We need a left prosthetic hand for small children who have a working wrist but no fingers. Bending the wrist should close the fingers and thumb, and relaxing it should open them again, with nothing to charge. Our volunteer workshop will build about 40 a year for the families we see. It has to be cheap, and a parent should be able to swap a broken finger at the kitchen table with hand tools. We also show it at open days, so a child with a whole hand must be able to slip that hand in, hook four fingers (about 12 mm wide) over something solid and work it.

The forearm is about 36 mm wide at the wrist and 46 mm wide 80 mm further up. What goes into the palm is up to 45 mm wide and 20 mm thick. Keep it under 130 g, at most 155 mm from wrist joint to longest fingertip, and at most 80 mm across the wrist so that it goes through a loose sleeve.

Count on 2 N m from a child's wrist, and no more than 45 degrees of movement to close the hand. It should hold a 0.25 kg cup or toy in the whole hand, pick up small things between thumb and fingers, and close round a 25 mm handle. A demonstrator's fingers may pull back with 40 N. Children bump things, so 10 N pushing an open fingertip backwards mustn't break it. It's used indoors at room temperature, against skin, and gets wiped clean.

## Design

**1. What the wrist can give**

The only power is 2 N m over at most 45° of wrist movement. It has to move five digits, hold 0.25 kg and stretch whatever reopens the hand. The other load cases are 40 N back on the demonstrator's grip and 10 N pushing an open fingertip backwards.

**2. Cords over the back of the wrist**

Rigid links from cuff to fingers would need pivots for every digit, and wouldn't adapt when one finger touches first. I use cords, anchored on the cuff and crossing the back of the wrist, so that bending toward the palm pulls them.

They pass about 21 mm from the wrist axis. From 25° extended, 34° of flexion draws 12.8 mm of cord (21.6 mm mean lever × 0.593 rad). A finger's knuckle alone needs about 11.5 mm. Half the lever would draw only about 8.5 mm in the full 45°.

At 2 N m the cords carry 2 / 0.021 ≈ 95 N; I design for 100 N. Shared by five digits that is 20 N each. In a three-digit pinch the thumb pushes against two fingers, so it takes about 50 N and they about 25 N each, against a cord rated at 356 N.

Three cords serve five digits. Index and middle share one, ring and little finger another, and each slips through an eye so that the pair evens out its pull. The thumb has its own.

**3. Knuckles first, then fingertips**

Each digit has a link and a tip, with pins 22.5 mm apart. If the tips curled first, the hand would close into a hook and miss the object. Two things prevent that:
- The tunnel in the link guides the cord high at the knuckle and low at the tip, so the knuckle has the longer lever.
- The tip's elastic band is a stronger grade (2.3 N against 1.8 N). A knuckle should start at about 1.4 N in its cord and a tip at 2.8 N.

At 2.8 N in all five runs, when the tips start to bend, the bands take 14 N × 0.021 m ≈ 0.3 N m of the wrist's 2 N m.

Fingers sit 14 mm apart on a stepped knuckle line. Middle and ring fingers get tips 4 mm longer than the other two.

**4. Pins that snap in and still carry load**

Steel pins would need separate retention and more bought parts. Printed snap pins need neither, but two equal prongs in a 4.4 mm pin would be 1.9 mm thick each. Over 5.5 mm of length, a 0.35 mm catch would strain them by 1.5 × 1.9 × 0.35 / 5.5² ≈ 3.3 %, too much for PLA.

So each digit pin is an axle with an off-centre slit that frees one 0.9 mm prong. The axle carries; the prong only latches.

The knock loads a fingertip pin more than a pinch does: 10 N at 38 mm, against a heel about 6 mm from the pin, gives about 63 N. That bends the pin with about 73 N mm. The section beside the slit has a modulus near 3 mm³, so it sees about 24 MPa, against roughly 50 MPa for PLA.

**5. The wrist joint**

The cuff's ears lie inside the palm's. Each 5.8 mm pin is keyed in the cuff, carries the palm's ear on its solid part, and latches into a cap outside. Each takes 50 N. On a land 3.1 mm long that is 50 / (3.1 × 5.8) ≈ 2.8 MPa.

The cap sits on a hub of the palm's ear, so a sideways knock on the cap goes into the palm and not into the prongs. A knock on the pin's end would still load them, and a cap 4.6 mm thick would leave 0.4 mm of it proud. At 5.6 mm the cap stands 0.6 mm over the end, more than the 0.4 mm of play in the joint.

**6. Cord length that can be set**

Knotting cords to exact length isn't realistic. Three square pins slide in a block on the cuff, each drawn back by a screw, with 4 mm of travel toward the screw's wall. The thumb cord's slack decides the grip: 3.4 mm makes the thumb meet index and middle finger. Three turns further out, the thumb waits, and 40° of wrist should curl the fingers round a 25 mm handle.

The block slides onto a dovetail from the rear, so the cords pull it against a stop. The stop's shoulders offer about 5.6 mm², hence 18 MPa at 100 N. A sprung catch only holds the block when the cords are slack.

**7. The demonstrator's grip**

A bar across the open palm, with four finger grooves, takes the fingers. A moulded-in bridge would be in a wearer's way; this one comes off with four screws. Nothing would then keep a wearer's palm in the hollow as the wrist bends, so a wearer gets a mesh across the opening in the bar's place, on the nine spare screw holes in the rim. The model shows the hand with the bar; the mesh is still to be tested at 2 N m.

The hardest case is one finger giving the whole 2 N m. At 44 mm from the wrist axis that is 45 N outward. Over the 59 mm between screws it bends the bar with about 660 N mm. At about 7 mm wide and 6.2 mm thick, the bar sees 15 MPa.

**8. Fit on the arm**

The cuff is an open U, 45.2 mm wide inside at the ears and flaring by 6° a side. The hand goes in from behind, between those ears, and at 43.2 mm they would pinch one 45 mm wide by 1.8 mm. With 3 mm foam the cuff leaves about 42 mm at the pad's front and 52 mm at its rear. Two 20 mm straps close it, and their slots do the work of buckles. The palm's hollow is 24.4 mm deep, for a hand 20 mm thick.

**9. Printing 40 a year**

There are 17 printed shapes and 30 printed pieces per hand. Moulds would never pay back. Powder-printed nylon is tougher, but has to be bought in. Filament printing in PLA is cheap, stiff enough and good at room temperature. It asks for these things:
- Pins lie on a flat, solid, so that layers run along axle and prong.
- Links print gripping side down, with layers running from pin to pin.
- Tips print on their flattened backs, with support under the pad.
- The palm prints rim down, with support under its roof.
- The cuff prints in its final shape on its two edges. Its wrist bores come out oval, so they are drilled and reamed to 6 mm.
- The bar and caps print flat and solid; the block stands on its rear wall.

**Bought parts**
- Seven 2.9 × 16 tapping screws: four for the bar, three stainless for the tensioner
- Ten 6.4 mm dental elastics
- Braided line, 0.6 mm
- Two hook-and-loop straps, 20 mm
- Adhesive foam sheet, closed-cell
- For a wearer, a mesh and nine 2.9 mm tapping screws, short enough for holes 9 mm deep
- Skin-safe sealing coat

**Assembly**
1. Clear supports and cord channels; ream the cuff; coat the faces against skin.
2. Pin the tips to their links.
3. Fit index and middle finger on the long pin. Then fit the ring finger, whose pin swings in past the outer cheek, then the little finger and thumb.
4. Stick in the pad; fit block, tensioner pins and screws.
5. Put the cuff between the palm's ears, push the wrist pins out from inside and snap on the caps.
6. Screw on the bar, or the mesh for a wearer, and hook on the bands.
7. Thread the cords with the wrist 25° extended, knot them, set them with the screws and seal the knots. Thread the straps.

For service, two windows in the rim let a hooked pick reach the barbs of the short knuckle pins.

**Check against the brief**
- Mass under 130 g: about 110 g estimated; to be weighed.
- Wrist to fingertip, 155 mm: met, 139 mm.
- Across the wrist, 80 mm: met, 75.6 mm over the caps.
- Arm sizes: met. The arm is about 39 mm wide at the pad's front and 45 mm at its rear, inside 42 and 52 mm.
- Hand size: to be tested. It fits the palm's hollow, which is still about 46 mm wide 19.7 mm down, and pushed in from behind, at 45 mm, it passes the 45.2 mm between the cuff's ears. The pad's sides are only about 42 mm apart, but with the straps open and the wrist 25° extended their front ends 19.9 mm below the rim (8 mm down to the wrist axis, then 24.9 × sin 25° + 1.5 × cos 25°). A hand 20 mm thick should just slide in above them, under the mesh or bar; to be tried.
- Wrist movement, 45°: 34° for the pinch; the handle's 40° is to be tested.
- Reopening as the wrist relaxes: not shown. The bands' pull has to be worked out against the cords' friction on the way back, then tested.
- 2 N m: the wrist bearings, block stop and bar worked above hold; finger pins, screws, cuff and straps are to be tested.
- 0.25 kg in the whole hand: to be tested. It needs 2.5 N / 0.3 ≈ 8 N of grip, added up over all contacts; I estimate 12 N, after half the cord pull is lost in bends.
- Small things in a pinch: to be tested. The estimate is only 3 N from each side, enough for about 0.2 kg, so the cup needs the whole hand.
- Four fingers 12 mm wide: the bar's crests are 12.5 and 12.3 mm apart, so the middle two fit; the outer two, between a crest and the rim, are to be tried.
- 40 N on the bar: the bar holds by calculation, at about 12 MPa (40 N × 59 mm / 4 over 48 mm³); screws, rim and straps are to be tested.
- 10 N knock: fingertip pin holds by calculation; whole finger to be tested, above all the knuckle, which sees 0.6 N m (10 N × 60 mm).
- Finger swap by hand: to be tested. The cord must be cut and retied, which also frees its partner finger.
- Wiped clean: to be tested, since layer lines and foam hold dirt. So the pad is closed-cell foam, and printed faces against skin get a skin-safe sealing coat.
- Cheap: not costed; filament, bought parts and printing time have to be priced.

Known weak spots are cord friction, a digit that is blocked alone and then takes far more than in a pinch (the thumb up to about 95 N, for which its pins, link and tie bar have to be worked out before release), the wrist's lack of a proper stop, and PLA, which softens in a hot car. A fall on the open fingers could force a child's wrist too far back. Protection against that is missed: the ears need a stop behind the rest position, and its angle and strength have to be worked out. Loose bands, pins and caps are also small enough for a child to choke on. The model has no cover over the bands; they need one, and the pull which pins and caps must stand has to be set and tested, before anyone gets a hand.

The model that follows doesn't have this stop. No family gets a hand before the stop is in, the mesh is on and the tests above are passed. No open day comes before the stop is in and all load tests but the mesh's are passed, since a visiting child can fall on it too.

design.py (build123d, millimetres) builds the pieces and their assembly, and ends with product, the parts list, where each made piece names the folder of its shop programs. Its other words: bodies: what moves as one, the first standing still; joins: how the copies of a body hold; joints: a tree, each at 0 in the pose drawn; holds_by: the pair that keeps a setting, or hand, or load; stops: copies that meet at the end of a range; couples: gears, screws, belts and cables; springs: their two ends; cables: drawn only; order: each copy with the way it comes from, and how far; show: about six seconds of the product at work; stands: false if it is held, hung or bolted down; mounted: what a wall, door or bench holds; in_place: wound, tied or threaded where it sits; yearly: how many are made in a year; spec: the ratings, loads, sizes and flows of such a product; turn: leaves its place by turning; tools: tool points with their payload. Part 1 of 2:

FILE: design.py
"""Left, 100 %, with a demonstration bar: a printed prosthesis that the wrist closes through three cords."""

import functools
import math
from bisect import bisect
from itertools import accumulate

from build123d import *


# Palm frame: x from the wrist axis toward the fingers, y toward the thumb, z out of the open palm, rim at z = 0.
# Links and tips have their origin on their own pin, x along them and z toward the gripping side.

# ---------------------------------------------------------------- axes
WRIST_DROP = 8  # wrist axis under the rim; also the radius of the ears
KNUCKLE_R = 6  # knuckle axes under the rim; also the radius of all cheeks
KNUCKLES = {"index": (79, 21), "middle": (79, 7), "ring": (75, -7), "little": (69, -21)}
LINK_LENGTH = 22.5
THUMB_AT, THUMB_SWEEP, THUMB_RISE = (36.5, 38.5), 122.5, 45
REST_EXTENSION = 25  # of the wrist, with the digits open
KNUCKLE_RANGE = 90  # ends where the link's tongue meets the back of its slot
THUMB_RANGE, TIP_RANGE = 56, 96  # each ends where a collar meets the palm or the tip
WRIST_RANGE = 34  # from rest until the thumb meets index and middle finger
LEAN = 17.4

# ---------------------------------------------------------------- fits
PLAY = 0.2  # a side, between printed faces that slide or turn
KEY_PLAY = 0.1  # between faces that only lie on each other
LEAD_IN, KEY_LEAD = 0.4, 0.3  # chamfers on bores and on the recesses for the pins' heads
SLOT, TONGUE = 6, 5.4
SWING_R = KNUCKLE_R + 0.5  # collars clear the cheeks by this radius
BOW_SPANS = 14
FAR = 60  # length of a cut that runs out into the air

# ---------------------------------------------------------------- snap pins
PIN_D, WRIST_PIN_D = 4.4, 5.8
PRONG, PRONG_BLEND = 0.9, 1.5  # thickness, and radius at the root; snapping in strains a prong by 1.2 %
JOURNAL_OVER = 0.5  # the shank's full round ends this far past the bottom of the slit
BARB_LENGTH, BARB_RAMP = 0.9, 0.6
END_PLAY = 0.4  # behind the barbs, with the head at the bottom of its recess
THROAT_LENGTH = 1.5  # of the narrow part of a seat, which the barbs snap through

# A digit's pin is a solid axle that bears in both cheeks. Its slit runs off centre and frees one slim prong, which only latches.
# The prong lies on the side away from the link's thrust, so the cord's pull presses its barb further behind the ledge.
PIN_SLIT, PIN_SLIT_DEPTH = 0.6, 6.4
BARB, NECK_PLAY = 0.35, 0.25  # how far the square barb catches, for a pull of 11 N; play between ledge and prong
PRONG_ROOT, PRONG_TOP = 2, 0.9  # its outer face at the root and its upper edge, from the axis
PRONG_NECK = PIN_D / 2 - BARB - NECK_PLAY
SEAT_PLAY = 0.15  # at the axle's two flat faces in the far cheek
AXLE_FACE = PRONG_NECK - PRONG - PIN_SLIT  # in the throat, where this face of the axle bears on a key over the prong
TIP_SHANK = dict(flat=1.7, head=5.4)
KNUCKLE_SHANK = dict(TIP_SHANK, flat=1.5)
PINS = {  # span: over the cheeks; far: the cheek at the barb's end; seat: length of the head; mirrored: the prong lies on +x
    "fingertip": dict(TIP_SHANK, span=11.4, far=2.7, seat=1.4),
    "thumb tip": dict(TIP_SHANK, span=13.2, far=3.6, seat=2),
    "long knuckle": dict(KNUCKLE_SHANK, span=27.2, far=4, seat=2.6),
    "short knuckle": dict(KNUCKLE_SHANK, span=13.8, far=3.9, seat=2.6, mirrored=True),
    "thumb knuckle": dict(KNUCKLE_SHANK, span=16.6, far=5.3, seat=2.6, mirrored=True),
}

# A wrist pin's collar sits closely in a reamed bore of the cuff, the palm's ear rides on its solid journal, and its two prongs only keep the cap on.
WRIST_SHANK = dict(d=WRIST_PIN_D, flat=1.9, head=6.8, seat=1.4)
WRIST_PIN_LENGTH, WRIST_SLIT_DEPTH = 14.6, 6.8
WRIST_SEAT, WRIST_COLLAR = 6, 5.9
WRIST_BARB, WRIST_BARB_GAP, WRIST_NECK = 0.3, 0.9, 2.1  # how far the barbs catch; the gap between them; a prong's outer face, from the axis
WRIST_THROAT = WRIST_PIN_D - 2 * WRIST_BARB  # the cap's bore, which the barbs snap through
WRIST_JOURNAL_OVER = 0.1  # the shank's full round ends this far past the bottom of the slit
RING_PIN_ARC, RING_PIN_SWING = 90, 10  # radius and angle on which the ring finger's pin is swung in past the little finger's outer cheek

# ---------------------------------------------------------------- palm
# x on the centre line, skew of the section, little-finger side, thumb side, upright wall, depth, fullness of the arch
PALM_ROWS = [
    (9, 0, -32, 32, 14, 30.9, 3.2),  # sets the ears, and lets a hand 45 wide in between those of the cuff
    (19, 0, -32.2, 32.1, 13, 30.7, 3.1),
    (29, 1, -32.8, 32.2, 11, 30.6, 2.9),
    (39, 3, -33.3, 32.6, 9, 30.5, 2.8),
    (48, 6, -32.9, 32.3, 8.5, 29.7, 2.8),
    (57, 9, -32, 31.3, 7.5, 26, 2.8),
    (65, 11, -30.1, 29.1, 7, 20.5, 2.8),
    (73, 12, -28.1, 27.4, 8, 15.5, 3.2),
    (80, 12, -27.8, 27.2, 9, 13.2, 4),
    (87, 12, -27.8, 27.2, 9, 12.6, 4),
]
ROOF_START, PALM_HALF = PALM_ROWS[0][0], PALM_ROWS[0][3]
EAR, EAR_ROOT = 5, 23
EAR_FOOT = 4  # the rim runs on this far behind the wrist axis, and a flat leads from it to the ear's round
HUB_D, HUB_HIGH, HUB_BORE = 8.8, 1.8, 6.6  # a hub on each ear centres the cap and takes a knock on it
HOLLOW_RIM = [(6, -25.8), (17, -26.1), (26, -26.9), (34, -27.2), (43, -26.8), (51.6, -25.3), (57.2, -20.6), (60.1, -15), (63, -7.4), (65.7, 0.6), (67.1, 9), (67.3, 16), (66.2, 21), (63.4, 23.8), (58, 25.2), (50, 26.2), (39, 27.7), (30, 28), (23, 27.2), (16, 26.2), (6, 25.8)]
HOLLOW_LEVELS = [(1, 1, 1), (-5, 0.99, 1), (-11, 0.95, 0.99), (-16, 0.89, 0.96), (-19.7, 0.82, 0.89), (-22.5, 0.73, 0.76), (-24.4, 0.61, 0.54)]  # z, share of the rim's length and width
BAR_HOLES = [(34.3, -30.2), (47.1, -29.5), (48.7, 29.3), (58.2, 28.3)]
MESH_HOLES = [(12.6, -28.4), (23.8, -29.3), (57, -26.6), (63.2, -13.7), (69.1, 0.4), (70.2, 14.4), (66.1, 26.1), (28.2, 30), (14.9, 28.6)]
PILOT, MESH_PILOT, BAR_PILOT = 2.3, 9, 11.5  # for ST2.9 tapping screws
WINDOW, WINDOW_BACK, WINDOW_DEPTH = (3, 3.8), 2.1, 9  # lets a hooked pick onto the barb of a short pin, and behind its end
SHOULDER_HOLE, SHOULDER_HOLE_AT, SHOULDER_HOLE_LEAN = 3, (19, 24, -18), 48
SLOT_R = 6.7  # clears the heel of the tongue
SLOT_BACK, THUMB_SLOT_BACK = KNUCKLE_R + 0.05, 7.4  # at the rim
STOP = 1.5  # the palm's hook ends this far ahead of the knuckle, and the link rests on it
SHORT_CHEEK = 4  # a cheek beside a longer finger is cut off this far ahead of its pin
BOSS_WIDTH = PINS["thumb knuckle"]["span"]
BOSS_ROWS = [(-19, 13, 23), (-12, 10.6, 22.4), (-5, 8.8, 21.2), (2, 8.3, 18.8), (9, 8.3, 15)]  # along the thumb, half width, depth

# ---------------------------------------------------------------- band hooks, measured from a pin toward the back
HOOK, TROUGH, UNDERCUT, THROAT = 3.2, 6, 1.6, 1.4
KNUCKLE_FLOOR, KNUCKLE_CREST, TIP_FLOOR = 7.5, 10.4, 4.5
PALM_HOOK, LINK_HOOK, NOSE_HOOK, TIP_HOOK = -5.2, 9.3, 0.2, 17.8  # the free ends of the four hooks
BAY_FLARE = 18  # of the walls round the palm's hooks, so that they meet the skin without a knife edge
BAND = 0.9  # side of a stretched 6.4 dental elastic

# ---------------------------------------------------------------- cord ways
CORD, CHANNEL = 0.6, 2.2
CORD_BEND = 2  # least radius of an edge that a cord slides over
CORD_BACK = {**dict.fromkeys(KNUCKLES, 9.5), "thumb": 10.5}  # the cord drops through the palm this far behind a knuckle
SADDLE_SUNK = {**dict.fromkeys(KNUCKLES, 0.25), "thumb": 0.9}  # under the rim; the thumb's collar closes over its saddle
SADDLE, SLIT = 1.6, 1.6  # widths
SLIT_LEAN = {"thumb": 35}  # square to the shoulder's slope
CORD_ENTRY = {"thumb": 12, "index": 6, "middle": 0, "ring": -6, "little": -12}  # y in the roof's rear edge
ENTRY_DEPTH, ENTRY_RUN = 26.6, 4.5  # a channel starts square to the rear edge and runs straight this far
# Its bell mouth turns through more than the 45 degrees at which the cord arrives when the wrist is at rest.
MOUTH_R, MOUTH_TURN, MOUTH_INNER = 2.5, 55, 0.1  # on the back's side; share of that flare on the hand's side
MOUTH_THROAT = ROOF_START + MOUTH_R * math.sin(math.radians(MOUTH_TURN))
MOUTH_CENTRE = (MOUTH_THROAT, -ENTRY_DEPTH - CHANNEL / 2 - MOUTH_R)  # x, z of the round that the cord rides on
CHANNEL_BENDS = {  # x, depth
    "thumb": [(23, 26.5), (35, 22.6)],
    "index": [(44, 27.2), (61, 20.6)],
    "middle": [(46, 27.4), (61, 21)],
    "ring": [(44, 27.4), (57, 22.4)],
    "little": [(39, 26.6), (51, 22)],
}
DROP_DEPTH = 15.6  # where a channel turns toward the rim
GROOVE, GROOVE_FLOOR, GROOVE_ROUND = 2.4, 3.2, 1
HEEL_GROOVE, HEEL_GROOVE_TOP = 1.8, 5.1
GROOVE_DIP = [(6, GROOVE_FLOOR), (13.6, -1.6), (21.6, GROOVE_FLOOR)]  # the floor of a link's tunnel
# The tunnel's roof is high at the knuckle and low at the tip: the cord's lever is 9 there and 4 here, so a pinch can't fold the digit.
ROOF_HEIGHTS = (5.8, 3)  # of the centres of its two rounded ends

# ---------------------------------------------------------------- links and tips
TONGUE_R, TONGUE_HEEL, TONGUE_NOSE = 5.7, -2, 3.5
COLLAR_FROM, COLLAR_TO, COLLAR_BELLY = 7.5, 15.8, 4.5
FINGER_COLLAR = dict(face=8.6, rear=12, front=10.8)
THUMB_COLLAR = dict(face=12.6, rear=15.2, front=13.2)
COLLAR_DEPTHS = (9.6, 8)
TIP_BACK, TIP_HEEL, FORK_DEPTH = 7.4, 4.3, 8
POCKET_FLOOR, POCKET_CORNER, TIE, TIE_WINDOW = 0.4, 1.2, 2.6, 2.8
TIE_Z = KNUCKLE_R - TIE / 2 - KEY_PLAY
ROOF_ENDS = list(zip((COLLAR_FROM + CORD_BEND, COLLAR_TO - CORD_BEND), ROOF_HEIGHTS))
TIP_ROWS = [  # x, z, tilt, height, fullness on the gripping side and on the back
    (-7, -0.8, 0, 13.6, 7, 4.5),
    (-1, -0.8, 0, 13.6, 7, 4.5),
    (5, -0.8, 0, 13.6, 7, 4.5),
    (11, -0.8, 0, 13.6, 6.5, 4.4),
    (16.5, -0.6, 9, 13.4, 5, 4),
    (21, 1.3, 28, 12.3, 3.4, 3.4),
    (25, 4.3, 40, 10.8, 2.6, 2.9),
    (29, 7.9, 43, 9.2, 2.4, 2.6),
]
TIP_DOME = 4.6
FINGER_WIDTHS = (11.4, 11.4, 11.4, 11.6, 11.7, 11.4, 10.8, 9.8)
TIPS = {
    "short": dict(longer=0, tie=12.4, pin="fingertip", widths=FINGER_WIDTHS),
    "long": dict(longer=4, tie=14.8, pin="fingertip", widths=FINGER_WIDTHS),
    "thumb": dict(longer=6.5, tie=15.3, pin="thumb tip", widths=(13.2, 13.2, 13.8, 14.8, 15.2, 15, 14.2, 12.2)),
}
TIP_OF = {"index": "short", "middle": "long", "ring": "long", "little": "short", "thumb": "thumb"}

# ---------------------------------------------------------------- grip bar
BAR_THICK = 6.2  # to bear the whole wrist torque from one finger
BAR_EDGE, BAR_END_R, BAR_CLEAR = 0.4, 2.9, 3.2
BAR_BACK = [(35, -21), (37.7, -13.9), (39.5, -6.6), (40.1, 1.2), (39.8, 9.2), (38.7, 17.7), (38.1, 24)]
BAR_THUMB_SIDE = [(38.1, 26.9), (44.6, 28.1), (47, 32)]
BAR_GROOVES = [(54.5, 25.8), (51, 25.4), (48.2, 22.8), (47.2, 18.6), (48.2, 14.5), (49.1, 11.1), (48, 7.8), (47.1, 4.8), (47.9, 1.5), (48.8, -1.4), (47.7, -4.6), (46, -8.3), (46.2, -11.2), (46.5, -13.7), (45.3, -16.2), (43.1, -18.9), (42.2, -21.9), (42.9, -24.6), (44.8, -26.1)]

# ---------------------------------------------------------------- cuff, in its own frame on the wrist axis
CUFF_EAR, CUFF_EAR_ROUND, CUFF_BREAK = 4.2, 1, 0.5
CUFF_HALF = PALM_HALF - EAR - PLAY - CUFF_EAR  # inside, at the ears
CUFF_WALL = 3
CUFF_FRONT, CUFF_EDGE, CUFF_NECK, CUFF_BROW = -12, 7.5, -9.6, -16
CUFF_REAR, CUFF_FLARE, CUFF_DEPTH, CUFF_BEND, CUFF_CORNER = -80, 6, 19.5, 14.5, 6
CUFF_TOP = -CUFF_DEPTH - CUFF_WALL
CREASE_AT, CREASE_WIDTH, CREASE_DEPTH = 16, 0.8, 0.3  # the two lines along the back, where the sides bend away from the crown
STRAP_AT, STRAP_WIDTH, STRAP_THICK, STRAP_ARCH = (19, 53), 20, 1.5, (25, 26)  # along the cuff's wall
STRAP_BEND, STRAP_TAB, STRAP_TAB_RISE = 14, 20, 14
STRAP_SLOT, STRAP_SLOT_Z, RIB, RIB_WIDTH = 3, 0.5, 1.4, 10
RAIL_FOOT, RAIL_HEAD, RAIL_HIGH, RAIL_REAR, RAIL_STOP = 7.6, 10.4, 2.6, -66, 5
RAIL_LAND = 0.6  # upright at the foot and head of each flank, so that neither rail nor block has a knife edge
CATCH, CATCH_LENGTH, LEAF, LEAF_WIDTH, LEAF_SLIT = 0.7, 4.4, 26, 3.4, 0.6  # the catch stands on a leaf of the cuff's wall
PAD, PAD_FROM, PAD_TO, PAD_SKIRT = 3, 13, 63, 3.5
CAP_D, CAP_ROUND, CAP_RECESS = 16.4, 2.4, 8.6
CAP_THICK = 5.6  # covers the pin's end, also with all play taken up
CAP_LEDGE, CAP_PLAY = 0.7, 0.15  # length of the bore that the barbs catch behind; a side, on the palm's hub

# ---------------------------------------------------------------- tensioner
BLOCK_FRONT, BLOCK_LENGTH, BLOCK_WIDTH, BLOCK_HIGH, BLOCK_ROUND, BLOCK_WALL = -29, 31, 25, 11.6, 4, 3
BLOCK_REAR = BLOCK_FRONT - BLOCK_LENGTH
DRAW_PIN, DRAW_LENGTH, DRAW_PITCH, DRAW_HIGH, DRAW_GAP, DRAW_PILOT = 5, 31, 7, 7, 4, 16
EYE, EYE_POST, EYE_STEP = (3.4, 2.4), 2.5, (7.5, 0.4)
SCREW_D, SCREW_HEAD, SCREW_HEAD_HIGH = 2.9, 5.5, 2.4
BAR_SCREW, DRAW_SCREW = 16, 16  # lengths


def polar(r, degrees, centre=(0, 0)):
    return centre[0] + r * math.cos(math.radians(degrees)), centre[1] + r * math.sin(math.radians(degrees))


def bearing(start, end):
    return math.degrees(math.atan2(end[1] - start[1], end[0] - start[0]))


def side_plane(y):
    """Sketches on it read (x, z); it faces -y."""
    return Plane.XZ.offset(-y)


def cross_plane(x):
    """Sketches on it read (y, z); it faces +x."""
    return Plane.YZ.offset(x)


def block(xs, ys, zs):
    (x0, x1), (y0, y1), (z0, z1) = sorted(xs), sorted(ys), sorted(zs)
    return Solid.make_box(x1 - x0, y1 - y0, z1 - z0, Plane((x0, y0, z0)))


def both(width):
    return -width / 2, width / 2


# ---------------------------------------------------------------- places
WRIST = Pos(0, 0, -WRIST_DROP)
CUFF = WRIST * Rot(0, -REST_EXTENSION, 0)
BOSS = Pos(*THUMB_AT, -KNUCKLE_R) * Rot(0, 0, THUMB_SWEEP)
BASES = {**{name: Pos(x, y, -KNUCKLE_R) for name, (x, y) in KNUCKLES.items()}, "thumb": BOSS}
LINKS = {**BASES, "thumb": BOSS * Rot(0, -THUMB_RISE, 0)}
NOSES = {name: place * Pos(LINK_LENGTH, 0, 0) for name, place in LINKS.items()}
PITCH = KNUCKLES["index"][1] - KNUCKLES["middle"][1]
UPRIGHT = Rot(0, 90, 0)  # a pin's head stands on end
SHORT_PIN_HEAD = Pos(0, -PINS["short knuckle"]["span"] / 2, 0) * UPRIGHT
KNUCKLE_PINS = {
    "index": ("long knuckle", Pos(KNUCKLES["index"][0], PALM_ROWS[-1][3], -KNUCKLE_R) * Rot(180, 0, 0) * UPRIGHT),
    "ring": ("short knuckle", BASES["ring"] * SHORT_PIN_HEAD),
    "little": ("short knuckle", BASES["little"] * SHORT_PIN_HEAD),
    "thumb": ("thumb knuckle", BOSS * Pos(0, -BOSS_WIDTH / 2, 0) * UPRIGHT),
}
SIDES = (Rot(0, 0, 0), Rot(0, 0, 180))
WRIST_PINS = [side * Pos(0, CUFF_HALF, 0) for side in SIDES]
WALL = Pos(CUFF_FRONT, CUFF_HALF, 0) * Rot(0, 0, -CUFF_FLARE)  # inner face of the cuff's wall on the thumb side


def tip_pin_place(pin):
    return Pos(0, -PINS[pin]["span"] / 2, 0) * Rot(0, 180, 0)


def cuff_half(x):
    return CUFF_HALF + (CUFF_FRONT - x) * math.tan(math.radians(CUFF_FLARE))


# ---------------------------------------------------------------- snap pins and their seats
def pin_blank(d, flat, head, seat, length):
    """Head and shank, along +y from the head's outer face, with a ramp at the far end. It is printed lying on its flat."""
    r = d / 2
    with BuildPart() as blank:
        with BuildSketch():
            Polygon((0, 0), (r, 0), (r, length - BARB_RAMP), (r - BARB - KEY_PLAY, length), (0, length), align=None)
        revolve(axis=Axis.Y)
        with BuildSketch(side_plane(0)):
            with Locations((0, (r - flat) / 2)):
                RectangleRounded(head, r + flat, LEAD_IN)
        extrude(amount=-seat)
        split(bisect_by=Plane.XY.offset(-flat))
    return blank.part


def prong_relief(r, journal, shoulder, root, neck, top, inner):
    """What is taken off a shank to slim the prong on its -x side: the outer flank up to the barb, and all over its upper edge."""
    with BuildPart() as relief:
        with BuildSketch():
            with BuildLine():
                FilletPolyline((-r - 1, journal - 1), (-root, journal + r - root), (-neck, shoulder - THROAT_LENGTH - END_PLAY), radius=PRONG_BLEND)
                Polyline((-neck, shoulder - THROAT_LENGTH - END_PLAY), (-neck, shoulder), (-r - 1, shoulder), (-r - 1, journal - 1))
            make_face()
        extrude(amount=r + 1, both=True)
        with BuildSketch(cross_plane(-inner)):
            with BuildLine():
                edge = FilletPolyline((journal - 1, r + 1), (journal + r - top, top), (shoulder + 2, top), radius=2 * PRONG_BLEND)
                Polyline(edge @ 1, (shoulder + 2, r + 1), edge @ 0)
            make_face()
        extrude(amount=-r)
    return relief.part


def snap_pin(flat, head, span, seat, mirrored=False, **_):
    """A digit's pin. It is longer than its span by its end play, so a knock on its end doesn't reach the barb."""
    length = span + END_PLAY
    shoulder, bottom = length - BARB_LENGTH, length - PIN_SLIT_DEPTH
    waist = shoulder - END_PLAY - THROAT_LENGTH
    at_root, at_waist = PRONG + PIN_SLIT / 2 - PRONG_ROOT, -AXLE_FACE - PIN_SLIT / 2  # x of the slit's middle
    with BuildPart() as pin:
        add(pin_blank(PIN_D, flat, head, seat, length))
        with BuildSketch():
            with BuildLine():
                Polyline((at_root, bottom + PIN_SLIT / 2), (at_waist, waist), (at_waist, length))
                offset(amount=PIN_SLIT / 2)
            make_face()
        extrude(amount=PIN_D, both=True, mode=Mode.SUBTRACT)
        add(prong_relief(PIN_D / 2, bottom + JOURNAL_OVER, shoulder, PRONG_ROOT, PRONG_NECK, PRONG_TOP, -(at_root + at_waist) / 2), mode=Mode.SUBTRACT)
        if mirrored:
            mirror(about=Plane.YZ, mode=Mode.REPLACE)
    return pin.part


def head_recess(d, flat, head, seat, play):
    """Keys a pin's head; with its lead-in."""
    with BuildPart() as recess:
        for y, more in ((-2 * LEAD_IN, LEAD_IN + KEY_LEAD), (-LEAD_IN, LEAD_IN + KEY_LEAD), (KEY_LEAD, 0), (seat, 0)):
            with BuildSketch(side_plane(y)):
                with Locations((0, (d / 2 - flat) / 2)):
                    RectangleRounded(head + 2 * (play + more), d / 2 + flat + 2 * (play + more) + KEY_PLAY, LEAD_IN + more)
        loft(ruled=True)
    return recess.part


def pin_seat(flat, head, span, far, seat, mirrored=False):
    """What a digit's pin takes out of the piece that holds it: recess, bore, a closer seat for the axle in the far cheek, and room for the barb."""
    r, entry, shoulder, end = PIN_D / 2, span - far, span - BARB_LENGTH, span + 2 * END_PLAY
    throat = shoulder - THROAT_LENGTH
    with BuildPart() as hole:
        with BuildSketch():
            Polygon((0, seat), (r + PLAY, seat), (r + PLAY, entry - KEY_PLAY), (r + KEY_PLAY + KEY_LEAD, entry), (r + KEY_PLAY, entry + KEY_LEAD), (r + KEY_PLAY, shoulder), (r + 2 * PLAY, shoulder), (r + 2 * PLAY, end), (0, end), align=None)
        revolve(axis=Axis.Y)
        add(head_recess(PIN_D, flat, head, seat, PLAY))

        # a floor for the pin's flat, the ledge that the barb catches behind, and the key for the axle's face, each with a lead-in
        with BuildSketch(Plane.YZ):
            floor = -flat - SEAT_PLAY
            Polygon((entry + KEY_LEAD, floor), (shoulder, floor), (shoulder, -PIN_D), (entry, -PIN_D), (entry, floor - KEY_LEAD), align=None)
        extrude(amount=PIN_D, both=True, mode=Mode.SUBTRACT)
        for face, foot in ((r - BARB, -PIN_D), (AXLE_FACE + SEAT_PLAY, PRONG_TOP + PLAY)):
            with BuildSketch(Plane.XY.offset(foot)):
                Polygon((-face, throat), (-face, shoulder), (-PIN_D, shoulder), (-PIN_D, throat - KEY_LEAD), (-face - KEY_LEAD, throat - KEY_LEAD), align=None)
            extrude(amount=2 * PIN_D, dir=(0, 0, 1), mode=Mode.SUBTRACT)
        if mirrored:
            mirror(about=Plane.YZ, mode=Mode.REPLACE)
    return hole.part


def bore(d, y0, y1):
    """A running bore along y, chamfered at both mouths."""
    r = d / 2 + PLAY
    with BuildPart() as hole:
        with BuildSketch():
            Polygon((0, y0), (r + LEAD_IN, y0), (r, y0 + LEAD_IN), (r, y1 - LEAD_IN), (r + LEAD_IN, y1), (0, y1), align=None)
        revolve(axis=Axis.Y)
    return hole.part


def make_fingertip_pin():
    return snap_pin(**PINS["fingertip"])


def make_thumb_tip_pin():
    return snap_pin(**PINS["thumb tip"])


def make_long_knuckle_pin():
    return snap_pin(**PINS["long knuckle"])


def make_short_knuckle_pin():
    return snap_pin(**PINS["short knuckle"])


def make_thumb_knuckle_pin():
    return snap_pin(**PINS["thumb knuckle"])


def make_wrist_pin():
    r, flat, seat = WRIST_PIN_D / 2, WRIST_SHANK["flat"], WRIST_SHANK["seat"]
    shoulder, bottom = WRIST_PIN_LENGTH - BARB_LENGTH, WRIST_PIN_LENGTH - WRIST_SLIT_DEPTH
    waist, inner = shoulder - THROAT_LENGTH, WRIST_NECK - PRONG
    with BuildPart() as pin:
        add(pin_blank(**WRIST_SHANK, length=WRIST_PIN_LENGTH))
        with BuildSketch():
            Polygon((0, seat), (WRIST_COLLAR / 2, seat), (WRIST_COLLAR / 2, CUFF_EAR - KEY_PLAY), (r - KEY_PLAY, CUFF_EAR + KEY_PLAY), (0, CUFF_EAR + KEY_PLAY), align=None)
        revolve(axis=Axis.Y)
        split(bisect_by=Plane.XY.offset(-flat))

        # two prongs, rounded where the cap turns round them; the slit narrows between the barbs
        relief = prong_relief(r, bottom + WRIST_JOURNAL_OVER, shoulder, WRIST_NECK, WRIST_NECK, flat, 0)
        add([relief, relief.mirror(Plane.YZ)], mode=Mode.SUBTRACT)
        with BuildSketch():
            Polygon((r, waist - 2), (WRIST_NECK + PLAY, waist), (WRIST_NECK + PLAY, shoulder), (r, shoulder), align=None)
        revolve(axis=Axis.Y, mode=Mode.SUBTRACT)
        with BuildSketch():
            with BuildLine():
                FilletPolyline((0, bottom), (inner, bottom), (inner, waist - PLAY), radius=inner / 2)
                Polyline((inner, waist - PLAY), (WRIST_BARB_GAP / 2, shoulder), (WRIST_BARB_GAP / 2, FAR), (0, FAR), (0, bottom))
            make_face()
            mirror(about=Plane.YZ)
        extrude(amount=WRIST_PIN_D, both=True, mode=Mode.SUBTRACT)

        # each barb has the round of the cap's throat, so that its corners pass as soon as its middle does
        with BuildSketch(side_plane(shoulder)):
            Circle(WRIST_PIN_D)
            with Locations((-WRIST_BARB, 0), (WRIST_BARB, 0)):
                Circle(WRIST_THROAT / 2, mode=Mode.SUBTRACT)
        extrude(amount=-BARB_LENGTH, mode=Mode.SUBTRACT)
    return pin.part


def make_wrist_cap():
    """Stands on the face that bears on the palm's ear. It sits on the ear's hub, and the pin's barbs only keep it there."""
    shoulder = CUFF_HALF + WRIST_PIN_LENGTH - BARB_LENGTH
    floor = shoulder - PALM_HALF - END_PLAY  # of the recess; half of the end play lies under the barbs, half under the cap
    socket, throat = HUB_D / 2 + CAP_PLAY, WRIST_THROAT / 2
    with BuildPart() as cap:
        Cylinder(CAP_D / 2, CAP_THICK, align=(Align.CENTER, Align.CENTER, Align.MIN))
        fillet(cap.edges().sort_by(Axis.Z)[-1], CAP_ROUND)
        chamfer(cap.edges().sort_by(Axis.Z)[0], LEAD_IN)
        with Locations((0, 0, CAP_THICK)):
            Hole(CAP_RECESS / 2, CAP_THICK - floor)

        # the socket's cone leads the barbs in
        with BuildSketch(Plane.XZ):
            Polygon((0, 0), (socket + KEY_LEAD, 0), (socket, KEY_LEAD), (socket, HUB_HIGH - PLAY), (throat, floor - CAP_LEDGE), (throat, floor), (0, floor), align=None)
        revolve(axis=Axis.Z, mode=Mode.SUBTRACT)
    return cap.part


# ---------------------------------------------------------------- band hooks
def trough(tip, way, floor):
    """The U-shaped groove round a hook whose free end lies at x = tip and points that way, with the throat under that end."""
    middle = tip - way * FAR / 2
    with BuildPart() as groove:
        with BuildSketch(Plane.XY.offset(-floor)):
            with Locations((middle, 0)):
                RectangleRounded(FAR + TROUGH - HOOK, TROUGH, TROUGH / 3)
                RectangleRounded(FAR, HOOK, HOOK / 4, mode=Mode.SUBTRACT)
        extrude(amount=-FAR / 4)
        with BuildSketch(side_plane(0)):
            root = tip - way * UNDERCUT
            Polygon((root, -floor), (tip + way * PLAY, -floor), (tip + way * PLAY, -floor - THROAT - 0.5), (root, -floor - THROAT + 0.3), align=None)
        extrude(amount=HOOK / 2 + PLAY, both=True)
    return groove.part


def hook(x0, x1, foot, crest):
    """A fin, a little too wide, which its trough then trims."""
    with BuildPart() as fin:
        add(block((x0, x1), both(HOOK + 2 * PLAY), (-foot, -crest)))
        chamfer(fin.faces().sort_by(Axis.Z)[0].edges(), LEAD_IN + PLAY)
    return fin.part


def hook_bay():
    """The flared pocket in which a hook of the palm stands."""
    with BuildPart() as bay:
        with BuildSketch(Plane.XY.offset(-KNUCKLE_FLOOR)):
            with Locations((PALM_HOOK - (TROUGH - HOOK) / 2, 0)):
                RectangleRounded(2 * TROUGH, TROUGH, TROUGH / 3, align=(Align.MIN, Align.CENTER))
        extrude(amount=-TROUGH, taper=-BAY_FLARE)
    return bay.part


def band_ends(joint):
    """Where a band bears on its two hooks, as x from the joint's pin, and its z."""
    if joint == "knuckle":
        return PALM_HOOK + UNDERCUT, LINK_HOOK - UNDERCUT, -KNUCKLE_FLOOR - BAND / 2 - 0.05
    return NOSE_HOOK + UNDERCUT, TIP_HOOK - UNDERCUT, -TIP_FLOOR - BAND / 2 - 0.05


def band(joint):
    start, end, z = band_ends(joint)
    with BuildPart() as loop:
        with BuildSketch(Plane.XY.offset(z)):
            with Locations(((start + end) / 2, 0)):
                RectangleRounded(end - start + 2 * BAND, HOOK + 2 * BAND, BAND + 0.1)
                RectangleRounded(end - start, HOOK, 0.1, mode=Mode.SUBTRACT)
        extrude(amount=BAND / 2, both=True)
    return loop.part


def make_knuckle_band():
    return band("knuckle")


def make_tip_band():
    return band("tip")


# ---------------------------------------------------------------- palm
def even(rows, count):
    """So many rows at even steps, on curves that pass through the given rows and never overshoot them."""
    rates = [[v - u for u, v in zip(a, b)] for a, b in zip(rows, rows[1:])]
    slopes = [rates[0], *([2 * p * q / (p + q) if p * q > 0 else 0 for p, q in zip(a, b)] for a, b in zip(rates, rates[1:])), rates[-1]]
    out = []
    for step in (i * len(rates) / (count - 1) for i in range(count)):
        k = min(int(step), len(rates) - 1)
        t = step - k
        out.append([(1 - t) ** 2 * ((1 + 2 * t) * a + t * p) + t * t * ((3 - 2 * t) * b + (t - 1) * q) for a, b, p, q in zip(rows[k], rows[k + 1], slopes[k], slopes[k + 1])])
    return out


def bow(start, end, rise, fullness):
    """Half a superellipse from start to end, standing out by the vector rise; fullness 2 is an ellipse, 6 nearly square."""
    middle = (start + end) / 2
    fine = [middle + (start - middle) * math.copysign(abs(c) ** (2 / fullness), c) + rise * round(s, 9) ** (2 / fullness) for c, s in (polar(1, k / 2) for k in range(361))]
    run = [0, *accumulate((b - a).length for a, b in zip(fine, fine[1:]))]
    spots = [(bisect(run, along := run[-1] * k / BOW_SPANS) - 1, along) for k in range(1, BOW_SPANS)]
    points = [start, *(fine[i] + (fine[i + 1] - fine[i]) * ((along - run[i]) / (run[i + 1] - run[i])) for i, along in spots), end]
    return Edge.make_spline(points, [rise.normalized() * (way * run[-1] / BOW_SPANS) for way in (1, -1)], parameters=list(range(BOW_SPANS + 1)), scale=False)


def arch(x, skew, y0, y1, wall, depth, fullness):
    """A section across x: flat face at z = 0, two upright walls and an arch."""
    corners = [Vector(x + y * math.tan(math.radians(skew)), y, z) for y, z in ((y0, -wall), (y0, 0), (y1, 0), (y1, -wall))]
    roof = bow(corners[-1], corners[0], Vector(0, 0, wall - depth), fullness)
    return Face(Wire([roof, *(Edge.make_line(a, b) for a, b in zip(corners, corners[1:]))]))


def hollow():
    """The room for the hand, lofted from the rim down to the flat of the roof."""
    steps = [0, *accumulate(math.dist(a, b) for a, b in zip(HOLLOW_RIM, HOLLOW_RIM[1:]))]
    levels = [[Vector(x * long, y * wide, z) for x, y in HOLLOW_RIM] for z, long, wide in even(HOLLOW_LEVELS, 13)]
    with BuildPart() as room:
        loft([Face(Wire([Edge.make_spline(level, parameters=steps), Edge.make_line(level[-1], level[0])])) for level in levels])
    return room.part


def ahead_of_knuckle(y0, y1, rise=0):
    """All that lies ahead of a cheek and of the stop face; the link's rest direction is raised by rise."""
    foot = polar(KNUCKLE_R, rise - math.degrees(math.acos(STOP / KNUCKLE_R)))
    back = polar(FAR / 2, rise - 90, foot)
    with BuildPart() as air:
        with BuildSketch(side_plane(y0)):
            with BuildLine():
                ThreePointArc((0, KNUCKLE_R), polar(KNUCKLE_R, 30), foot)
                Polyline(foot, back, (FAR / 2, back[1]), (FAR / 2, KNUCKLE_R + 1), (0, KNUCKLE_R + 1), (0, KNUCKLE_R))
            make_face()
        extrude(amount=y1 - y0, dir=(0, 1, 0))
    return air.part


def knuckle_slot(name):
    """A finger's slot has an upright back, which stops the link when it is closed; the thumb's flares."""
    rise = THUMB_RISE * (name == "thumb")
    back = [(-THUMB_SLOT_BACK, SLOT_R), (-SLOT_R, KNUCKLE_R / 3), (-SLOT_R, 0)] if name == "thumb" else [(-SLOT_BACK, SLOT_R), (-SLOT_BACK, 0)]
    with BuildPart() as slot:
        with BuildSketch(side_plane(0)):
            Circle(SLOT_R)
            Polygon((0, 0), polar(SLOT_R, rise - 90), polar(2 * SLOT_R, rise - 30), (2 * SLOT_R, SLOT_R), *back, align=None)
        extrude(amount=SLOT / 2, both=True)
    return slot.part


def thumb_boss():
    """In the frame BOSS."""
    with BuildPart() as boss:
        loft([arch(x, 0, -half, half, depth - half - 1, depth, 2.2).moved(Pos(0, 0, KNUCKLE_R)) for x, half, depth in even(BOSS_ROWS, 9)])
        add(ahead_of_knuckle(*both(FAR), THUMB_RISE), mode=Mode.SUBTRACT)
    return boss.part


def channel_path(name):
    """Corners of a cord's way through the palm, from the throat of its bell mouth to the rim."""
    drop, run = (BASES[name] * Pos(-CORD_BACK[name], 0, 0)).position, ROOF_START + ENTRY_RUN
    y = lambda x: CORD_ENTRY[name] + (drop.Y - CORD_ENTRY[name]) * max(x - run, 0) / (drop.X - run)
    return [Vector(x, y(x), -depth) for x, depth in [(MOUTH_THROAT, ENTRY_DEPTH), (run, ENTRY_DEPTH), *CHANNEL_BENDS[name], (drop.X, DROP_DEPTH), (drop.X, -1)]]


def channel(name):
    """The bore in the roof, and its bell mouth, which opens widest toward the tensioner."""
    path = channel_path(name)
    with BuildPart() as passage:
        with BuildLine() as line:
            FilletPolyline(path, radius=2 * CHANNEL)
        with BuildSketch(cross_plane(MOUTH_THROAT)):
            with Locations((CORD_ENTRY[name], -ENTRY_DEPTH)):
                Circle(CHANNEL / 2)
        sweep(path=line.line)
        for turn in range(0, MOUTH_TURN + 20, 10):
            x, z = polar(MOUTH_R, 90 + turn, MOUTH_CENTRE)
            radius = (CHANNEL + (1 + MOUTH_INNER) * (-ENTRY_DEPTH - CHANNEL / 2 - z)) / 2
            with BuildSketch(cross_plane(x)):
                with Locations((CORD_ENTRY[name], z + radius)):
                    Circle(radius)
        loft()
    return passage.part


def saddle_centre(name):
    """As (x, z) from the digit's knuckle."""
    return CHANNEL / 2 - KEY_PLAY + CORD_BEND - CORD_BACK[name], KNUCKLE_R - SADDLE_SUNK[name] - CORD_BEND


def saddle(name):
    """The round-bottomed groove in which a cord turns out of its channel and over the lip of the knuckle slot."""
    x, z = saddle_centre(name)
    with BuildPart() as groove:
        with BuildSketch(Plane.XY.offset(z)):
            with Locations((x - CORD_BEND, 0)):
                SlotOverall(CHANNEL - 2 * PLAY, SADDLE, align=(Align.MAX, Align.CENTER))
        revolve(axis=Axis((x, 0, z), (0, 1, 0)), revolution_arc=135)
    return groove.part


def slit(name):
    """Opens a channel to the back of the hand before it turns, so that the cord can be threaded."""
    start, turn = channel_path(name)[-3:-1]
    run = Vector(turn.X - start.X, turn.Y - start.Y)
    with BuildPart() as opening:
        with BuildSketch(Plane(start, x_dir=run, z_dir=run.cross(Vector(0, 0, 1)))):
            end, floor = run.length + (CHANNEL / 4 if name == "thumb" else 1.5 * CHANNEL), turn.Z - start.Z + 1
            Polygon((0, 0), (run.length, floor), (end, floor), (end, -FAR / 6), (0, -FAR / 6), align=None)
        extrude(amount=SLIT / 2, both=True)
    return opening.part.rotate(Axis(start, turn - start), SLIT_LEAN.get(name, 0))


def wrist_hub():
    """On the wrist axis, outside the thumb side's ear; sloped toward the rim, so that it prints without support."""
    with BuildPart() as hub:
        with BuildSketch(side_plane(PALM_HALF)):
            Circle(HUB_D / 2)
        extrude(amount=-HUB_HIGH)
        chamfer(hub.edges().sort_by(Axis.Y)[-1], KEY_LEAD)
        split(bisect_by=Plane((0, PALM_HALF, HUB_D / 2 - KEY_PLAY), z_dir=(0, -1, -1)))
    return hub.part


def wrist_bore():
    """Bears on the pin's solid journal only, and is wider over its prongs.
    It narrows outward as much as the loaded pin leans in its seat, so that the whole land bears."""
    r, mouth, end = WRIST_PIN_D / 2 + PLAY, PALM_HALF - EAR, PALM_HALF + HUB_HIGH
    land = CUFF_HALF + WRIST_PIN_LENGTH - WRIST_SLIT_DEPTH
    lean = (WRIST_SEAT - WRIST_COLLAR) / (CUFF_EAR - WRIST_SHANK["seat"])
    wide, narrow = (r + way * lean * (land - mouth - KEY_LEAD) / 2 for way in (1, -1))
    with BuildPart() as hole:
        with BuildSketch():
            Polygon((0, mouth), (wide + KEY_LEAD, mouth), (wide, mouth + KEY_LEAD), (narrow, land), (HUB_BORE / 2, land + PLAY), (HUB_BORE / 2, end), (0, end), align=None)
        revolve(axis=Axis.Y)
    return hole.part


@functools.cache
def make_palm():
    with BuildPart() as ears:
        extrude(arch(*PALM_ROWS[0]), amount=ROOF_START + WRIST_DROP + 1, dir=(-1, 0, 0))
        with BuildSketch(side_plane(0)):
            with BuildLine():
                heel = polar(WRIST_DROP, 235, (0, -WRIST_DROP))
                toe = polar(WRIST_DROP, 90 + 2 * bearing((0, 0), (WRIST_DROP, EAR_FOOT)), (0, -WRIST_DROP))
                ThreePointArc(toe, (-WRIST_DROP, -WRIST_DROP), heel)
                Polyline(heel, (ROOF_START, -EAR_ROOT), (ROOF_START + 1, -EAR_ROOT), (ROOF_START + 1, 1), (-EAR_FOOT, 1), (-EAR_FOOT, 0), toe)
            make_face()
        extrude(amount=FAR, both=True, mode=Mode.INTERSECT)
        add(block(both(FAR), both(2 * (PALM_HALF - EAR)), (1, -FAR)), mode=Mode.SUBTRACT)
        for side in SIDES:
            place = WRIST * side
            add(wrist_hub().moved(place))
            add(wrist_bore().moved(place), mode=Mode.SUBTRACT)

    with BuildPart() as post:
        add(hook(PALM_HOOK - PLAY, STOP, KNUCKLE_R - 1, KNUCKLE_CREST))
        add(trough(PALM_HOOK, -1, KNUCKLE_FLOOR), mode=Mode.SUBTRACT)

    with BuildPart() as palm:
        loft([arch(*row) for row in even(PALM_ROWS, 19)])

        # stepped knuckle line
        for name, (x, y) in KNUCKLES.items():
            y0, y1 = -PITCH * (1 if name == "little" else 0.5), PITCH * (1 if name == "index" else 0.5)
            add(ahead_of_knuckle(y0, y1).moved(BASES[name]), mode=Mode.SUBTRACT)
        for name in ("ring", "little"):
            add(block((SHORT_CHEEK, FAR), (0, PITCH / 2), both(FAR)).moved(BASES[name]), mode=Mode.SUBTRACT)

        add(thumb_boss().moved(BOSS))
        add(hollow(), mode=Mode.SUBTRACT)
        add(ears.part)

        # a slot, a band hook and a cord way for each digit
        for name, link in LINKS.items():
            add(hook_bay().moved(link), mode=Mode.SUBTRACT)
            add(post.part.moved(link))
            add(knuckle_slot(name).moved(BASES[name]), mode=Mode.SUBTRACT)
            add(channel(name), mode=Mode.SUBTRACT)
            add(saddle(name).moved(BASES[name]), mode=Mode.SUBTRACT)
            add(slit(name), mode=Mode.SUBTRACT)

        # pin seats, and the windows at the short pins' barbs
        for kind, place in KNUCKLE_PINS.values():
            add(pin_seat(**PINS[kind]).moved(place), mode=Mode.SUBTRACT)
        with BuildSketch():
            with Locations([(KNUCKLES[name][0] - WINDOW_BACK, KNUCKLES[name][1] + PITCH / 2 + 0.3) for name in ("ring", "little")]):
                Rectangle(*WINDOW)
        extrude(amount=-WINDOW_DEPTH, mode=Mode.SUBTRACT)

        # pilot holes for ST2.9 screws, and a hole through each shoulder
        for holes, depth in ((BAR_HOLES, BAR_PILOT), (MESH_HOLES, MESH_PILOT)):
            with Locations(holes):
                Hole(PILOT / 2, depth)
        x, y, z = SHOULDER_HOLE_AT
        with Locations([Location((x, way * y, z), (way * SHOULDER_HOLE_LEAN, 0, 0)) for way in (1, -1)]):
            Cylinder(SHOULDER_HOLE / 2, 4 * EAR, mode=Mode.SUBTRACT)
    return palm.part


def make_grip_bar():
    rear, front, _, far = BAR_HOLES
    end = lambda hole, *turns: [polar(BAR_END_R, turn, hole) for turn in turns]
    with BuildPart() as bar:
        with BuildSketch():
            with BuildLine():
                heel = ThreePointArc(end(rear, -88, -150, 162))
                toe = ThreePointArc(end(front, 88, 0, -88))
                horn = ThreePointArc(end(far, 88, 0, -90))
                Line(toe @ 1, heel @ 0)
                Spline(heel @ 1, *BAR_BACK, tangents=(heel % 1, (0, 1)), tangent_scalars=(1, 1))
                FilletPolyline(BAR_BACK[-1], *BAR_THUMB_SIDE, (BAR_THUMB_SIDE[-1][0] + 2, BAR_THUMB_SIDE[-1][1]), radius=1.5)
                Spline((BAR_THUMB_SIDE[-1][0] + 2, BAR_THUMB_SIDE[-1][1]), horn @ 0, tangents=((1, 0), horn % 0), tangent_scalars=(1, 1))
                Spline(horn @ 1, *BAR_GROOVES, toe @ 0, tangents=(horn % 1, toe % 0), tangent_scalars=(1, 1))
            make_face()
        extrude(amount=BAR_THICK)
        chamfer(bar.edges().group_by(Axis.Z)[0] + bar.edges().group_by(Axis.Z)[-1], BAR_EDGE)
        with Locations([(x, y, BAR_THICK) for x, y in BAR_HOLES]):
            Hole(BAR_CLEAR / 2)
    return bar.part


# ---------------------------------------------------------------- proximal links
def collar_section(x, face, width, depth):
    """Flat on the gripping side, with broken edges, bellied flanks and a round back."""
    flank = [(face / 2 - LEAD_IN, KNUCKLE_R), (face / 2, KNUCKLE_R - LEAD_IN), (0.15 * face + 0.35 * width, (KNUCKLE_R - COLLAR_BELLY) / 2), (width / 2, -COLLAR_BELLY)]
    right, left = ([Vector(x, way * y, z) for y, z in flank] for way in (1, -1))
    back = Edge.make_bezier(right[-1], *(Vector(x, way * width / 2, (COLLAR_BELLY - 4 * depth) / 3) for way in (1, -1)), left[-1])
    top = [left[1], left[0], right[0], right[1]]
    return Face(Wire([Edge.make_three_point_arc(*right[1:]), back, Edge.make_three_point_arc(*left[:0:-1]), *(Edge.make_line(a, b) for a, b in zip(top, top[1:]))]))


def cord_groove():
    """Runs along both tongues and dips under the collar, whose roof is round at both ends."""
    (x0, z0), (x1, z1) = ROOF_ENDS
    with BuildPart() as groove:
        with BuildSketch(side_plane(0)):
            with BuildLine():
                floor = FilletPolyline((-FAR, GROOVE_FLOOR), *GROOVE_DIP, (FAR, GROOVE_FLOOR), radius=GROOVE_FLOOR)
                Polyline(floor @ 1, (FAR, FAR), (-FAR, FAR), floor @ 0)
            make_face()
        extrude(amount=GROOVE / 2, both=True)
        fillet([edge for edge in groove.edges().filter_by_position(Axis.Z, -FAR, KNUCKLE_R) if abs(edge.center().Y) > KEY_PLAY], GROOVE_ROUND)
        with BuildSketch(side_plane(0)):
            SlotCenterPoint(((x0 + x1) / 2, (z0 + z1) / 2), (x1, z1), 2 * CORD_BEND)
            Polygon((COLLAR_FROM, z0), *ROOF_ENDS, (COLLAR_TO, z1), (COLLAR_TO, 2 * KNUCKLE_R), (COLLAR_FROM, 2 * KNUCKLE_R), align=None)
        extrude(amount=GROOVE, both=True, mode=Mode.SUBTRACT)
    return groove.part


def link(face, rear, front):
    stop, heel = STOP + 0.05, LINK_LENGTH - TIP_HEEL - 0.05
    foot, toe = (stop, -math.sqrt(SWING_R**2 - stop**2)), (heel, -math.sqrt(SWING_R**2 - (LINK_LENGTH - heel) ** 2))
    nose, nose_end = (LINK_LENGTH, 0), LINK_LENGTH + FORK_DEPTH - PLAY
    with BuildPart() as part:
        # collar, hollowed at both ends round the cheeks that swing past it
        loft([collar_section(stop - 1, face, rear, COLLAR_DEPTHS[0]), collar_section(heel + 1, face, front, COLLAR_DEPTHS[1])])
        with BuildSketch(side_plane(0)):
            with BuildLine():
                Polyline((SWING_R, 0), (COLLAR_FROM, KNUCKLE_R), (COLLAR_FROM, FAR), (COLLAR_TO, FAR), (COLLAR_TO, KNUCKLE_R), polar(SWING_R, 180, nose))
                RadiusArc(polar(SWING_R, 180, nose), toe, -SWING_R)
                Polyline(toe, (heel, -FAR), (stop, -FAR), foot)
                RadiusArc(foot, (SWING_R, 0), -SWING_R)
            make_face()
        extrude(amount=rear, both=True, mode=Mode.INTERSECT)

        # both tongues
        with BuildSketch(side_plane(0)):
            with BuildLine():
                Polyline(polar(TONGUE_R, 160), (TONGUE_HEEL, KNUCKLE_R), (LINK_LENGTH + TONGUE_NOSE, KNUCKLE_R), polar(TONGUE_R, 15, nose))
                chin = (LINK_LENGTH + math.sqrt(TONGUE_R**2 - TIP_FLOOR**2), -TIP_FLOOR)
                RadiusArc(polar(TONGUE_R, 15, nose), chin, TONGUE_R)
                Polyline(chin, (COLLAR_TO, -TIP_FLOOR), (COLLAR_FROM, -KNUCKLE_FLOOR + 0.3), (stop + 0.3, -KNUCKLE_FLOOR + 0.3), (stop + 0.3, -TONGUE_R), (0, -TONGUE_R))
                RadiusArc((0, -TONGUE_R), polar(TONGUE_R, 160), TONGUE_R)
            make_face()
        extrude(amount=TONGUE / 2, both=True)

        # rear hook, which is also the knuckle's stop, and front hook
        add(hook(stop, LINK_HOOK + PLAY, KNUCKLE_R, KNUCKLE_CREST))
        add(trough(LINK_HOOK, 1, KNUCKLE_FLOOR), mode=Mode.SUBTRACT)
        with BuildSketch(side_plane(0)):
            tip, root = LINK_LENGTH + NOSE_HOOK, LINK_LENGTH + NOSE_HOOK + UNDERCUT
            Polygon((root, 1 - TIP_FLOOR), (LINK_LENGTH + TONGUE_R - 0.7, -2), (nose_end, -TIP_FLOOR - 0.3), (nose_end, -TIP_BACK), (tip, -TIP_BACK), (tip, -TIP_FLOOR - THROAT - 0.5), (root, -TIP_FLOOR - THROAT + 0.3), align=None)
        extrude(amount=HOOK / 2, both=True)

        # cord groove, which wraps the rear tongue and runs as a tunnel under the collar
        add(cord_groove(), mode=Mode.SUBTRACT)
        with BuildSketch(side_plane(0)):
            Polygon((-FAR, -2), (-TONGUE_R + 1, -2), (-TONGUE_R + 1.5, 1.8), (TONGUE_HEEL + 0.5, HEEL_GROOVE_TOP), (-FAR, HEEL_GROOVE_TOP), align=None)
        extrude(amount=HEEL_GROOVE / 2, both=True, mode=Mode.SUBTRACT)
        with Locations((0, 0, 0), (LINK_LENGTH, 0, 0)):
            add(bore(PIN_D, *both(TONGUE)), mode=Mode.SUBTRACT)
    return part.part

def make_finger_link():
    return link(**FINGER_COLLAR)


def make_thumb_link():
    return link(**THUMB_COLLAR)


# ---------------------------------------------------------------- tips
def tip_section(x, z, tilt, height, grip, back, width):
    c, s = polar(height / 2, tilt)
    left, right, rise = Vector(x, -width / 2, z), Vector(x, width / 2, z), Vector(-s, 0, c)
    return Face(Wire([bow(right, left, rise, grip), bow(left, right, -rise, back)]))


def tip(longer, tie, pin, widths):
    rows = even([(x + longer * min(k / 3, 1), *row, width) for k, ((x, *row), width) in enumerate(zip(TIP_ROWS, widths))], 15)
    x, z, tilt, height, grip, back, width = rows[-1]
    for share, rise in (polar(1, turn) for turn in (22, 44, 65, 83)):
        rows.append((*polar(TIP_DOME * rise, tilt, (x, z)), tilt, height * share, grip, back, width * share))
    with BuildPart() as part:
        loft([tip_section(*row) for row in rows])
        split(bisect_by=Plane.XY.offset(-TIP_BACK))

        # round cheeks with the heels that stop the joint, and the fork between them
        with BuildSketch(side_plane(0)):
            with BuildLine():
                heel = (-TIP_HEEL, -math.sqrt(KNUCKLE_R**2 - TIP_HEEL**2))
                ThreePointArc((0, KNUCKLE_R), polar(KNUCKLE_R, 150), heel)
                Polyline(heel, (-TIP_HEEL, -FAR), (-FAR, -FAR), (-FAR, FAR), (0, FAR), (0, KNUCKLE_R))
            make_face()
        extrude(amount=FAR, both=True, mode=Mode.SUBTRACT)
        add(block((-FAR, FORK_DEPTH), both(SLOT), both(FAR)), mode=Mode.SUBTRACT)

        # cord pocket with its tie bar
        with BuildSketch(Plane.XY.offset(POCKET_FLOOR)):
            RectangleRounded(tie + TIE + TIE_WINDOW, SLOT, POCKET_CORNER, align=(Align.MIN, Align.CENTER))
        extrude(amount=FAR, mode=Mode.SUBTRACT)
        with BuildSketch(side_plane(0)):
            with Locations((tie + TIE / 2, TIE_Z)):
                RectangleRounded(TIE, TIE, LEAD_IN)
        extrude(amount=SLOT / 2 + KEY_PLAY, both=True)

        add(trough(TIP_HOOK, 1, TIP_FLOOR), mode=Mode.SUBTRACT)
        add(pin_seat(**PINS[pin]).moved(tip_pin_place(pin)), mode=Mode.SUBTRACT)
    return part.part


def make_short_fingertip():
    return tip(**TIPS["short"])


def make_long_fingertip():
    return tip(**TIPS["long"])


def make_thumb_tip():
    return tip(**TIPS["thumb"])


# ---------------------------------------------------------------- cuff
def u_section(x, half, crown, edge, bend, wall):
    """A U across x: inner half width, z of its inner crown and of its two edges, inner bend radius, wall."""
    way = math.copysign(1, crown - edge)
    with BuildSketch(cross_plane(x)) as section:
        with BuildLine():
            for more in (0, wall):
                FilletPolyline((-half - more, edge), (-half - more, crown + way * more), (half + more, crown + way * more), (half + more, edge), radius=bend + more)
            for side in (1, -1):
                Line((side * half, edge), (side * (half + wall), edge))
        make_face()
    return section.sketch.face()


def dovetail(x, more=0.0):
    with BuildSketch(cross_plane(x)) as section:
        foot, head, crest = RAIL_FOOT / 2 + more, RAIL_HEAD / 2 + more, CUFF_TOP - RAIL_HIGH
        flank = [(foot, CUFF_TOP), (foot, CUFF_TOP - RAIL_LAND), (head, crest + RAIL_LAND), (head, crest - more)]
        Polygon(*[(-y, z) for y, z in flank], *flank[::-1], align=None)
    return section.sketch.face()


def make_cuff():
    section = lambda x: u_section(x, cuff_half(x), -CUFF_DEPTH, WRIST_DROP + 1, CUFF_BEND, CUFF_WALL)
    with BuildPart() as ear:
        Cylinder(WRIST_DROP, CUFF_EAR, align=(Align.CENTER, Align.CENTER, Align.MIN))
        fillet(ear.edges().sort_by(Axis.Z)[-1], CUFF_EAR_ROUND)
    with BuildPart() as ribs:
        with BuildSketch(Plane(WALL * Pos(0, CUFF_WALL - PLAY, STRAP_SLOT_Z) * Rot(-90, 0, 0))):
            with Locations((-sum(STRAP_AT) / 2, 0)):
                SlotOverall(STRAP_AT[1] - STRAP_AT[0] + STRAP_WIDTH + RIB_WIDTH - 1, RIB_WIDTH)
        extrude(amount=RIB + PLAY, taper=40)
        mirror(about=Plane.XZ)
    with BuildPart() as slots:
        with BuildSketch(Plane(WALL * Pos(0, 0, STRAP_SLOT_Z) * Rot(-90, 0, 0))):
            with Locations([(-at, 0) for at in STRAP_AT]):
                RectangleRounded(STRAP_WIDTH + 2, STRAP_SLOT, 1)
        extrude(amount=2 * CUFF_WALL, both=True)
        mirror(about=Plane.XZ)
    with BuildPart() as creases:
        under = CUFF_WALL - CREASE_DEPTH
        loft([u_section(x, cuff_half(x) + under, -CUFF_DEPTH - under, 0, CUFF_BEND + under, 2 * CREASE_DEPTH) for x in (CUFF_REAR - 1, CUFF_FRONT)], ruled=True)
        add(block((CUFF_REAR - 1, 0), (CREASE_AT, CREASE_AT + CREASE_WIDTH), both(FAR)), mode=Mode.INTERSECT)
        mirror(about=Plane.XZ)

    with BuildPart() as cuff:
        loft([section(CUFF_REAR - 1), section(CUFF_FRONT)], ruled=True)
        extrude(section(CUFF_FRONT), amount=-CUFF_FRONT, dir=(1, 0, 0))
        with BuildSketch(side_plane(0)):
            with BuildLine():
                FilletPolyline((-1, CUFF_EDGE), (CUFF_REAR, CUFF_EDGE), (CUFF_REAR, -FAR), radius=CUFF_CORNER)
                Polyline((CUFF_REAR, -FAR), (CUFF_BROW - 1, -FAR), (CUFF_BROW - 1, CUFF_TOP - 1))
                FilletPolyline((CUFF_BROW - 1, CUFF_TOP - 1), (CUFF_FRONT + 0.5, CUFF_NECK), (-1, 0.1 - WRIST_DROP), radius=2)
                Line((-1, 0.1 - WRIST_DROP), (-1, CUFF_EDGE))
            make_face()
        extrude(amount=FAR, both=True, mode=Mode.INTERSECT)

        # the rear and upper edges, which meet the arm, are broken
        chamfer([edge for edge in cuff.edges().group_by(Axis.X)[0] if edge.length > 2 * CUFF_WALL], CUFF_BREAK)

        add(creases.part, mode=Mode.SUBTRACT)

        # ears, in which the wrist pins are seated and keyed
        for place in WRIST_PINS:
            add(ear.part.moved(place * Rot(-90, 0, 0)))
            add(head_recess(**WRIST_SHANK, play=KEY_PLAY).moved(place), mode=Mode.SUBTRACT)
        Cylinder(WRIST_SEAT / 2, 2 * PALM_HALF, rotation=(90, 0, 0), mode=Mode.SUBTRACT)
        split(bisect_by=Plane.XY.offset(CUFF_EDGE), keep=Keep.BOTTOM)

        add(ribs.part)
        add(slots.part, mode=Mode.SUBTRACT)

        # dovetail rail with a ramp at its rear, and the stop against which the cords pull the block
        extrude(dovetail(RAIL_REAR), amount=BLOCK_FRONT - RAIL_REAR, dir=(1, 0, 0))
        crest = CUFF_TOP - RAIL_HIGH
        with BuildSketch(side_plane(0)):
            Polygon((RAIL_REAR, CUFF_TOP), (RAIL_REAR + RAIL_HIGH + 1, crest - 1), (RAIL_REAR, crest - 1), align=None)
        extrude(amount=RAIL_HEAD, both=True, mode=Mode.SUBTRACT)
        with BuildSketch(Plane.XY.offset(CUFF_TOP)) as stop:
            with Locations((BLOCK_FRONT + RAIL_STOP / 2, 0)):
                Rectangle(RAIL_STOP, RAIL_HEAD + 2)
            fillet(stop.vertices().group_by(Axis.X)[-1], RAIL_STOP - 1)
        extrude(amount=-RAIL_HIGH)

        # the catch behind the block: the block presses its leaf in as it slides on, and a small screwdriver lets it off again
        face, peak = BLOCK_REAR - PLAY, crest - PLAY - CATCH
        end = face - CATCH_LENGTH
        add(block((RAIL_REAR - 1, end + LEAF), both(LEAF_WIDTH + 2 * LEAF_SLIT), (CUFF_TOP, -FAR)), mode=Mode.SUBTRACT)
        with BuildSketch(Plane.XY.offset(CUFF_TOP)):
            with Locations((end + LEAF, 0)):
                Rectangle(LEAF + LEAF_SLIT, LEAF_WIDTH + 2 * LEAF_SLIT, align=(Align.MAX, Align.CENTER))
                Rectangle(LEAF, LEAF_WIDTH, align=(Align.MAX, Align.CENTER), mode=Mode.SUBTRACT)
        extrude(amount=CUFF_WALL, mode=Mode.SUBTRACT)
        with BuildSketch(side_plane(0)):
            Polygon((face, CUFF_TOP), (end, CUFF_TOP), (end, crest + LEAD_IN), (face - 1.2, peak), (face, peak), align=None)
        extrude(amount=LEAF_WIDTH / 2, both=True)
    return cuff.part


def make_cuff_pad():
    """Cut flat from closed-cell adhesive foam and pressed into the cuff."""
    centre = (-CUFF_BEND, CUFF_BEND - CUFF_DEPTH)
    with BuildPart() as pad:
        with BuildSketch(Plane(WALL * cross_plane(-PAD_TO).location)):
            with Locations(centre):
                Circle(CUFF_BEND)
                Circle(CUFF_BEND - PAD, mode=Mode.SUBTRACT)
                Rectangle(FAR, FAR, align=(Align.MIN, Align.MAX), mode=Mode.INTERSECT)
            with Locations((0, centre[1])):
                Rectangle(PAD, PAD_SKIRT, align=(Align.MAX, Align.MIN))
        extrude(amount=PAD_TO - PAD_FROM)
        mirror(about=Plane.XZ)
        with BuildSketch(Plane.XY.offset(-CUFF_DEPTH)):
            front, rear = ((WALL * Pos(-along, -CUFF_BEND, 0)).position for along in (PAD_FROM, PAD_TO))
            Polygon((front.X, front.Y), (rear.X, rear.Y), (rear.X, -rear.Y), (front.X, -front.Y), align=None)
        extrude(amount=PAD)
    return pad.part
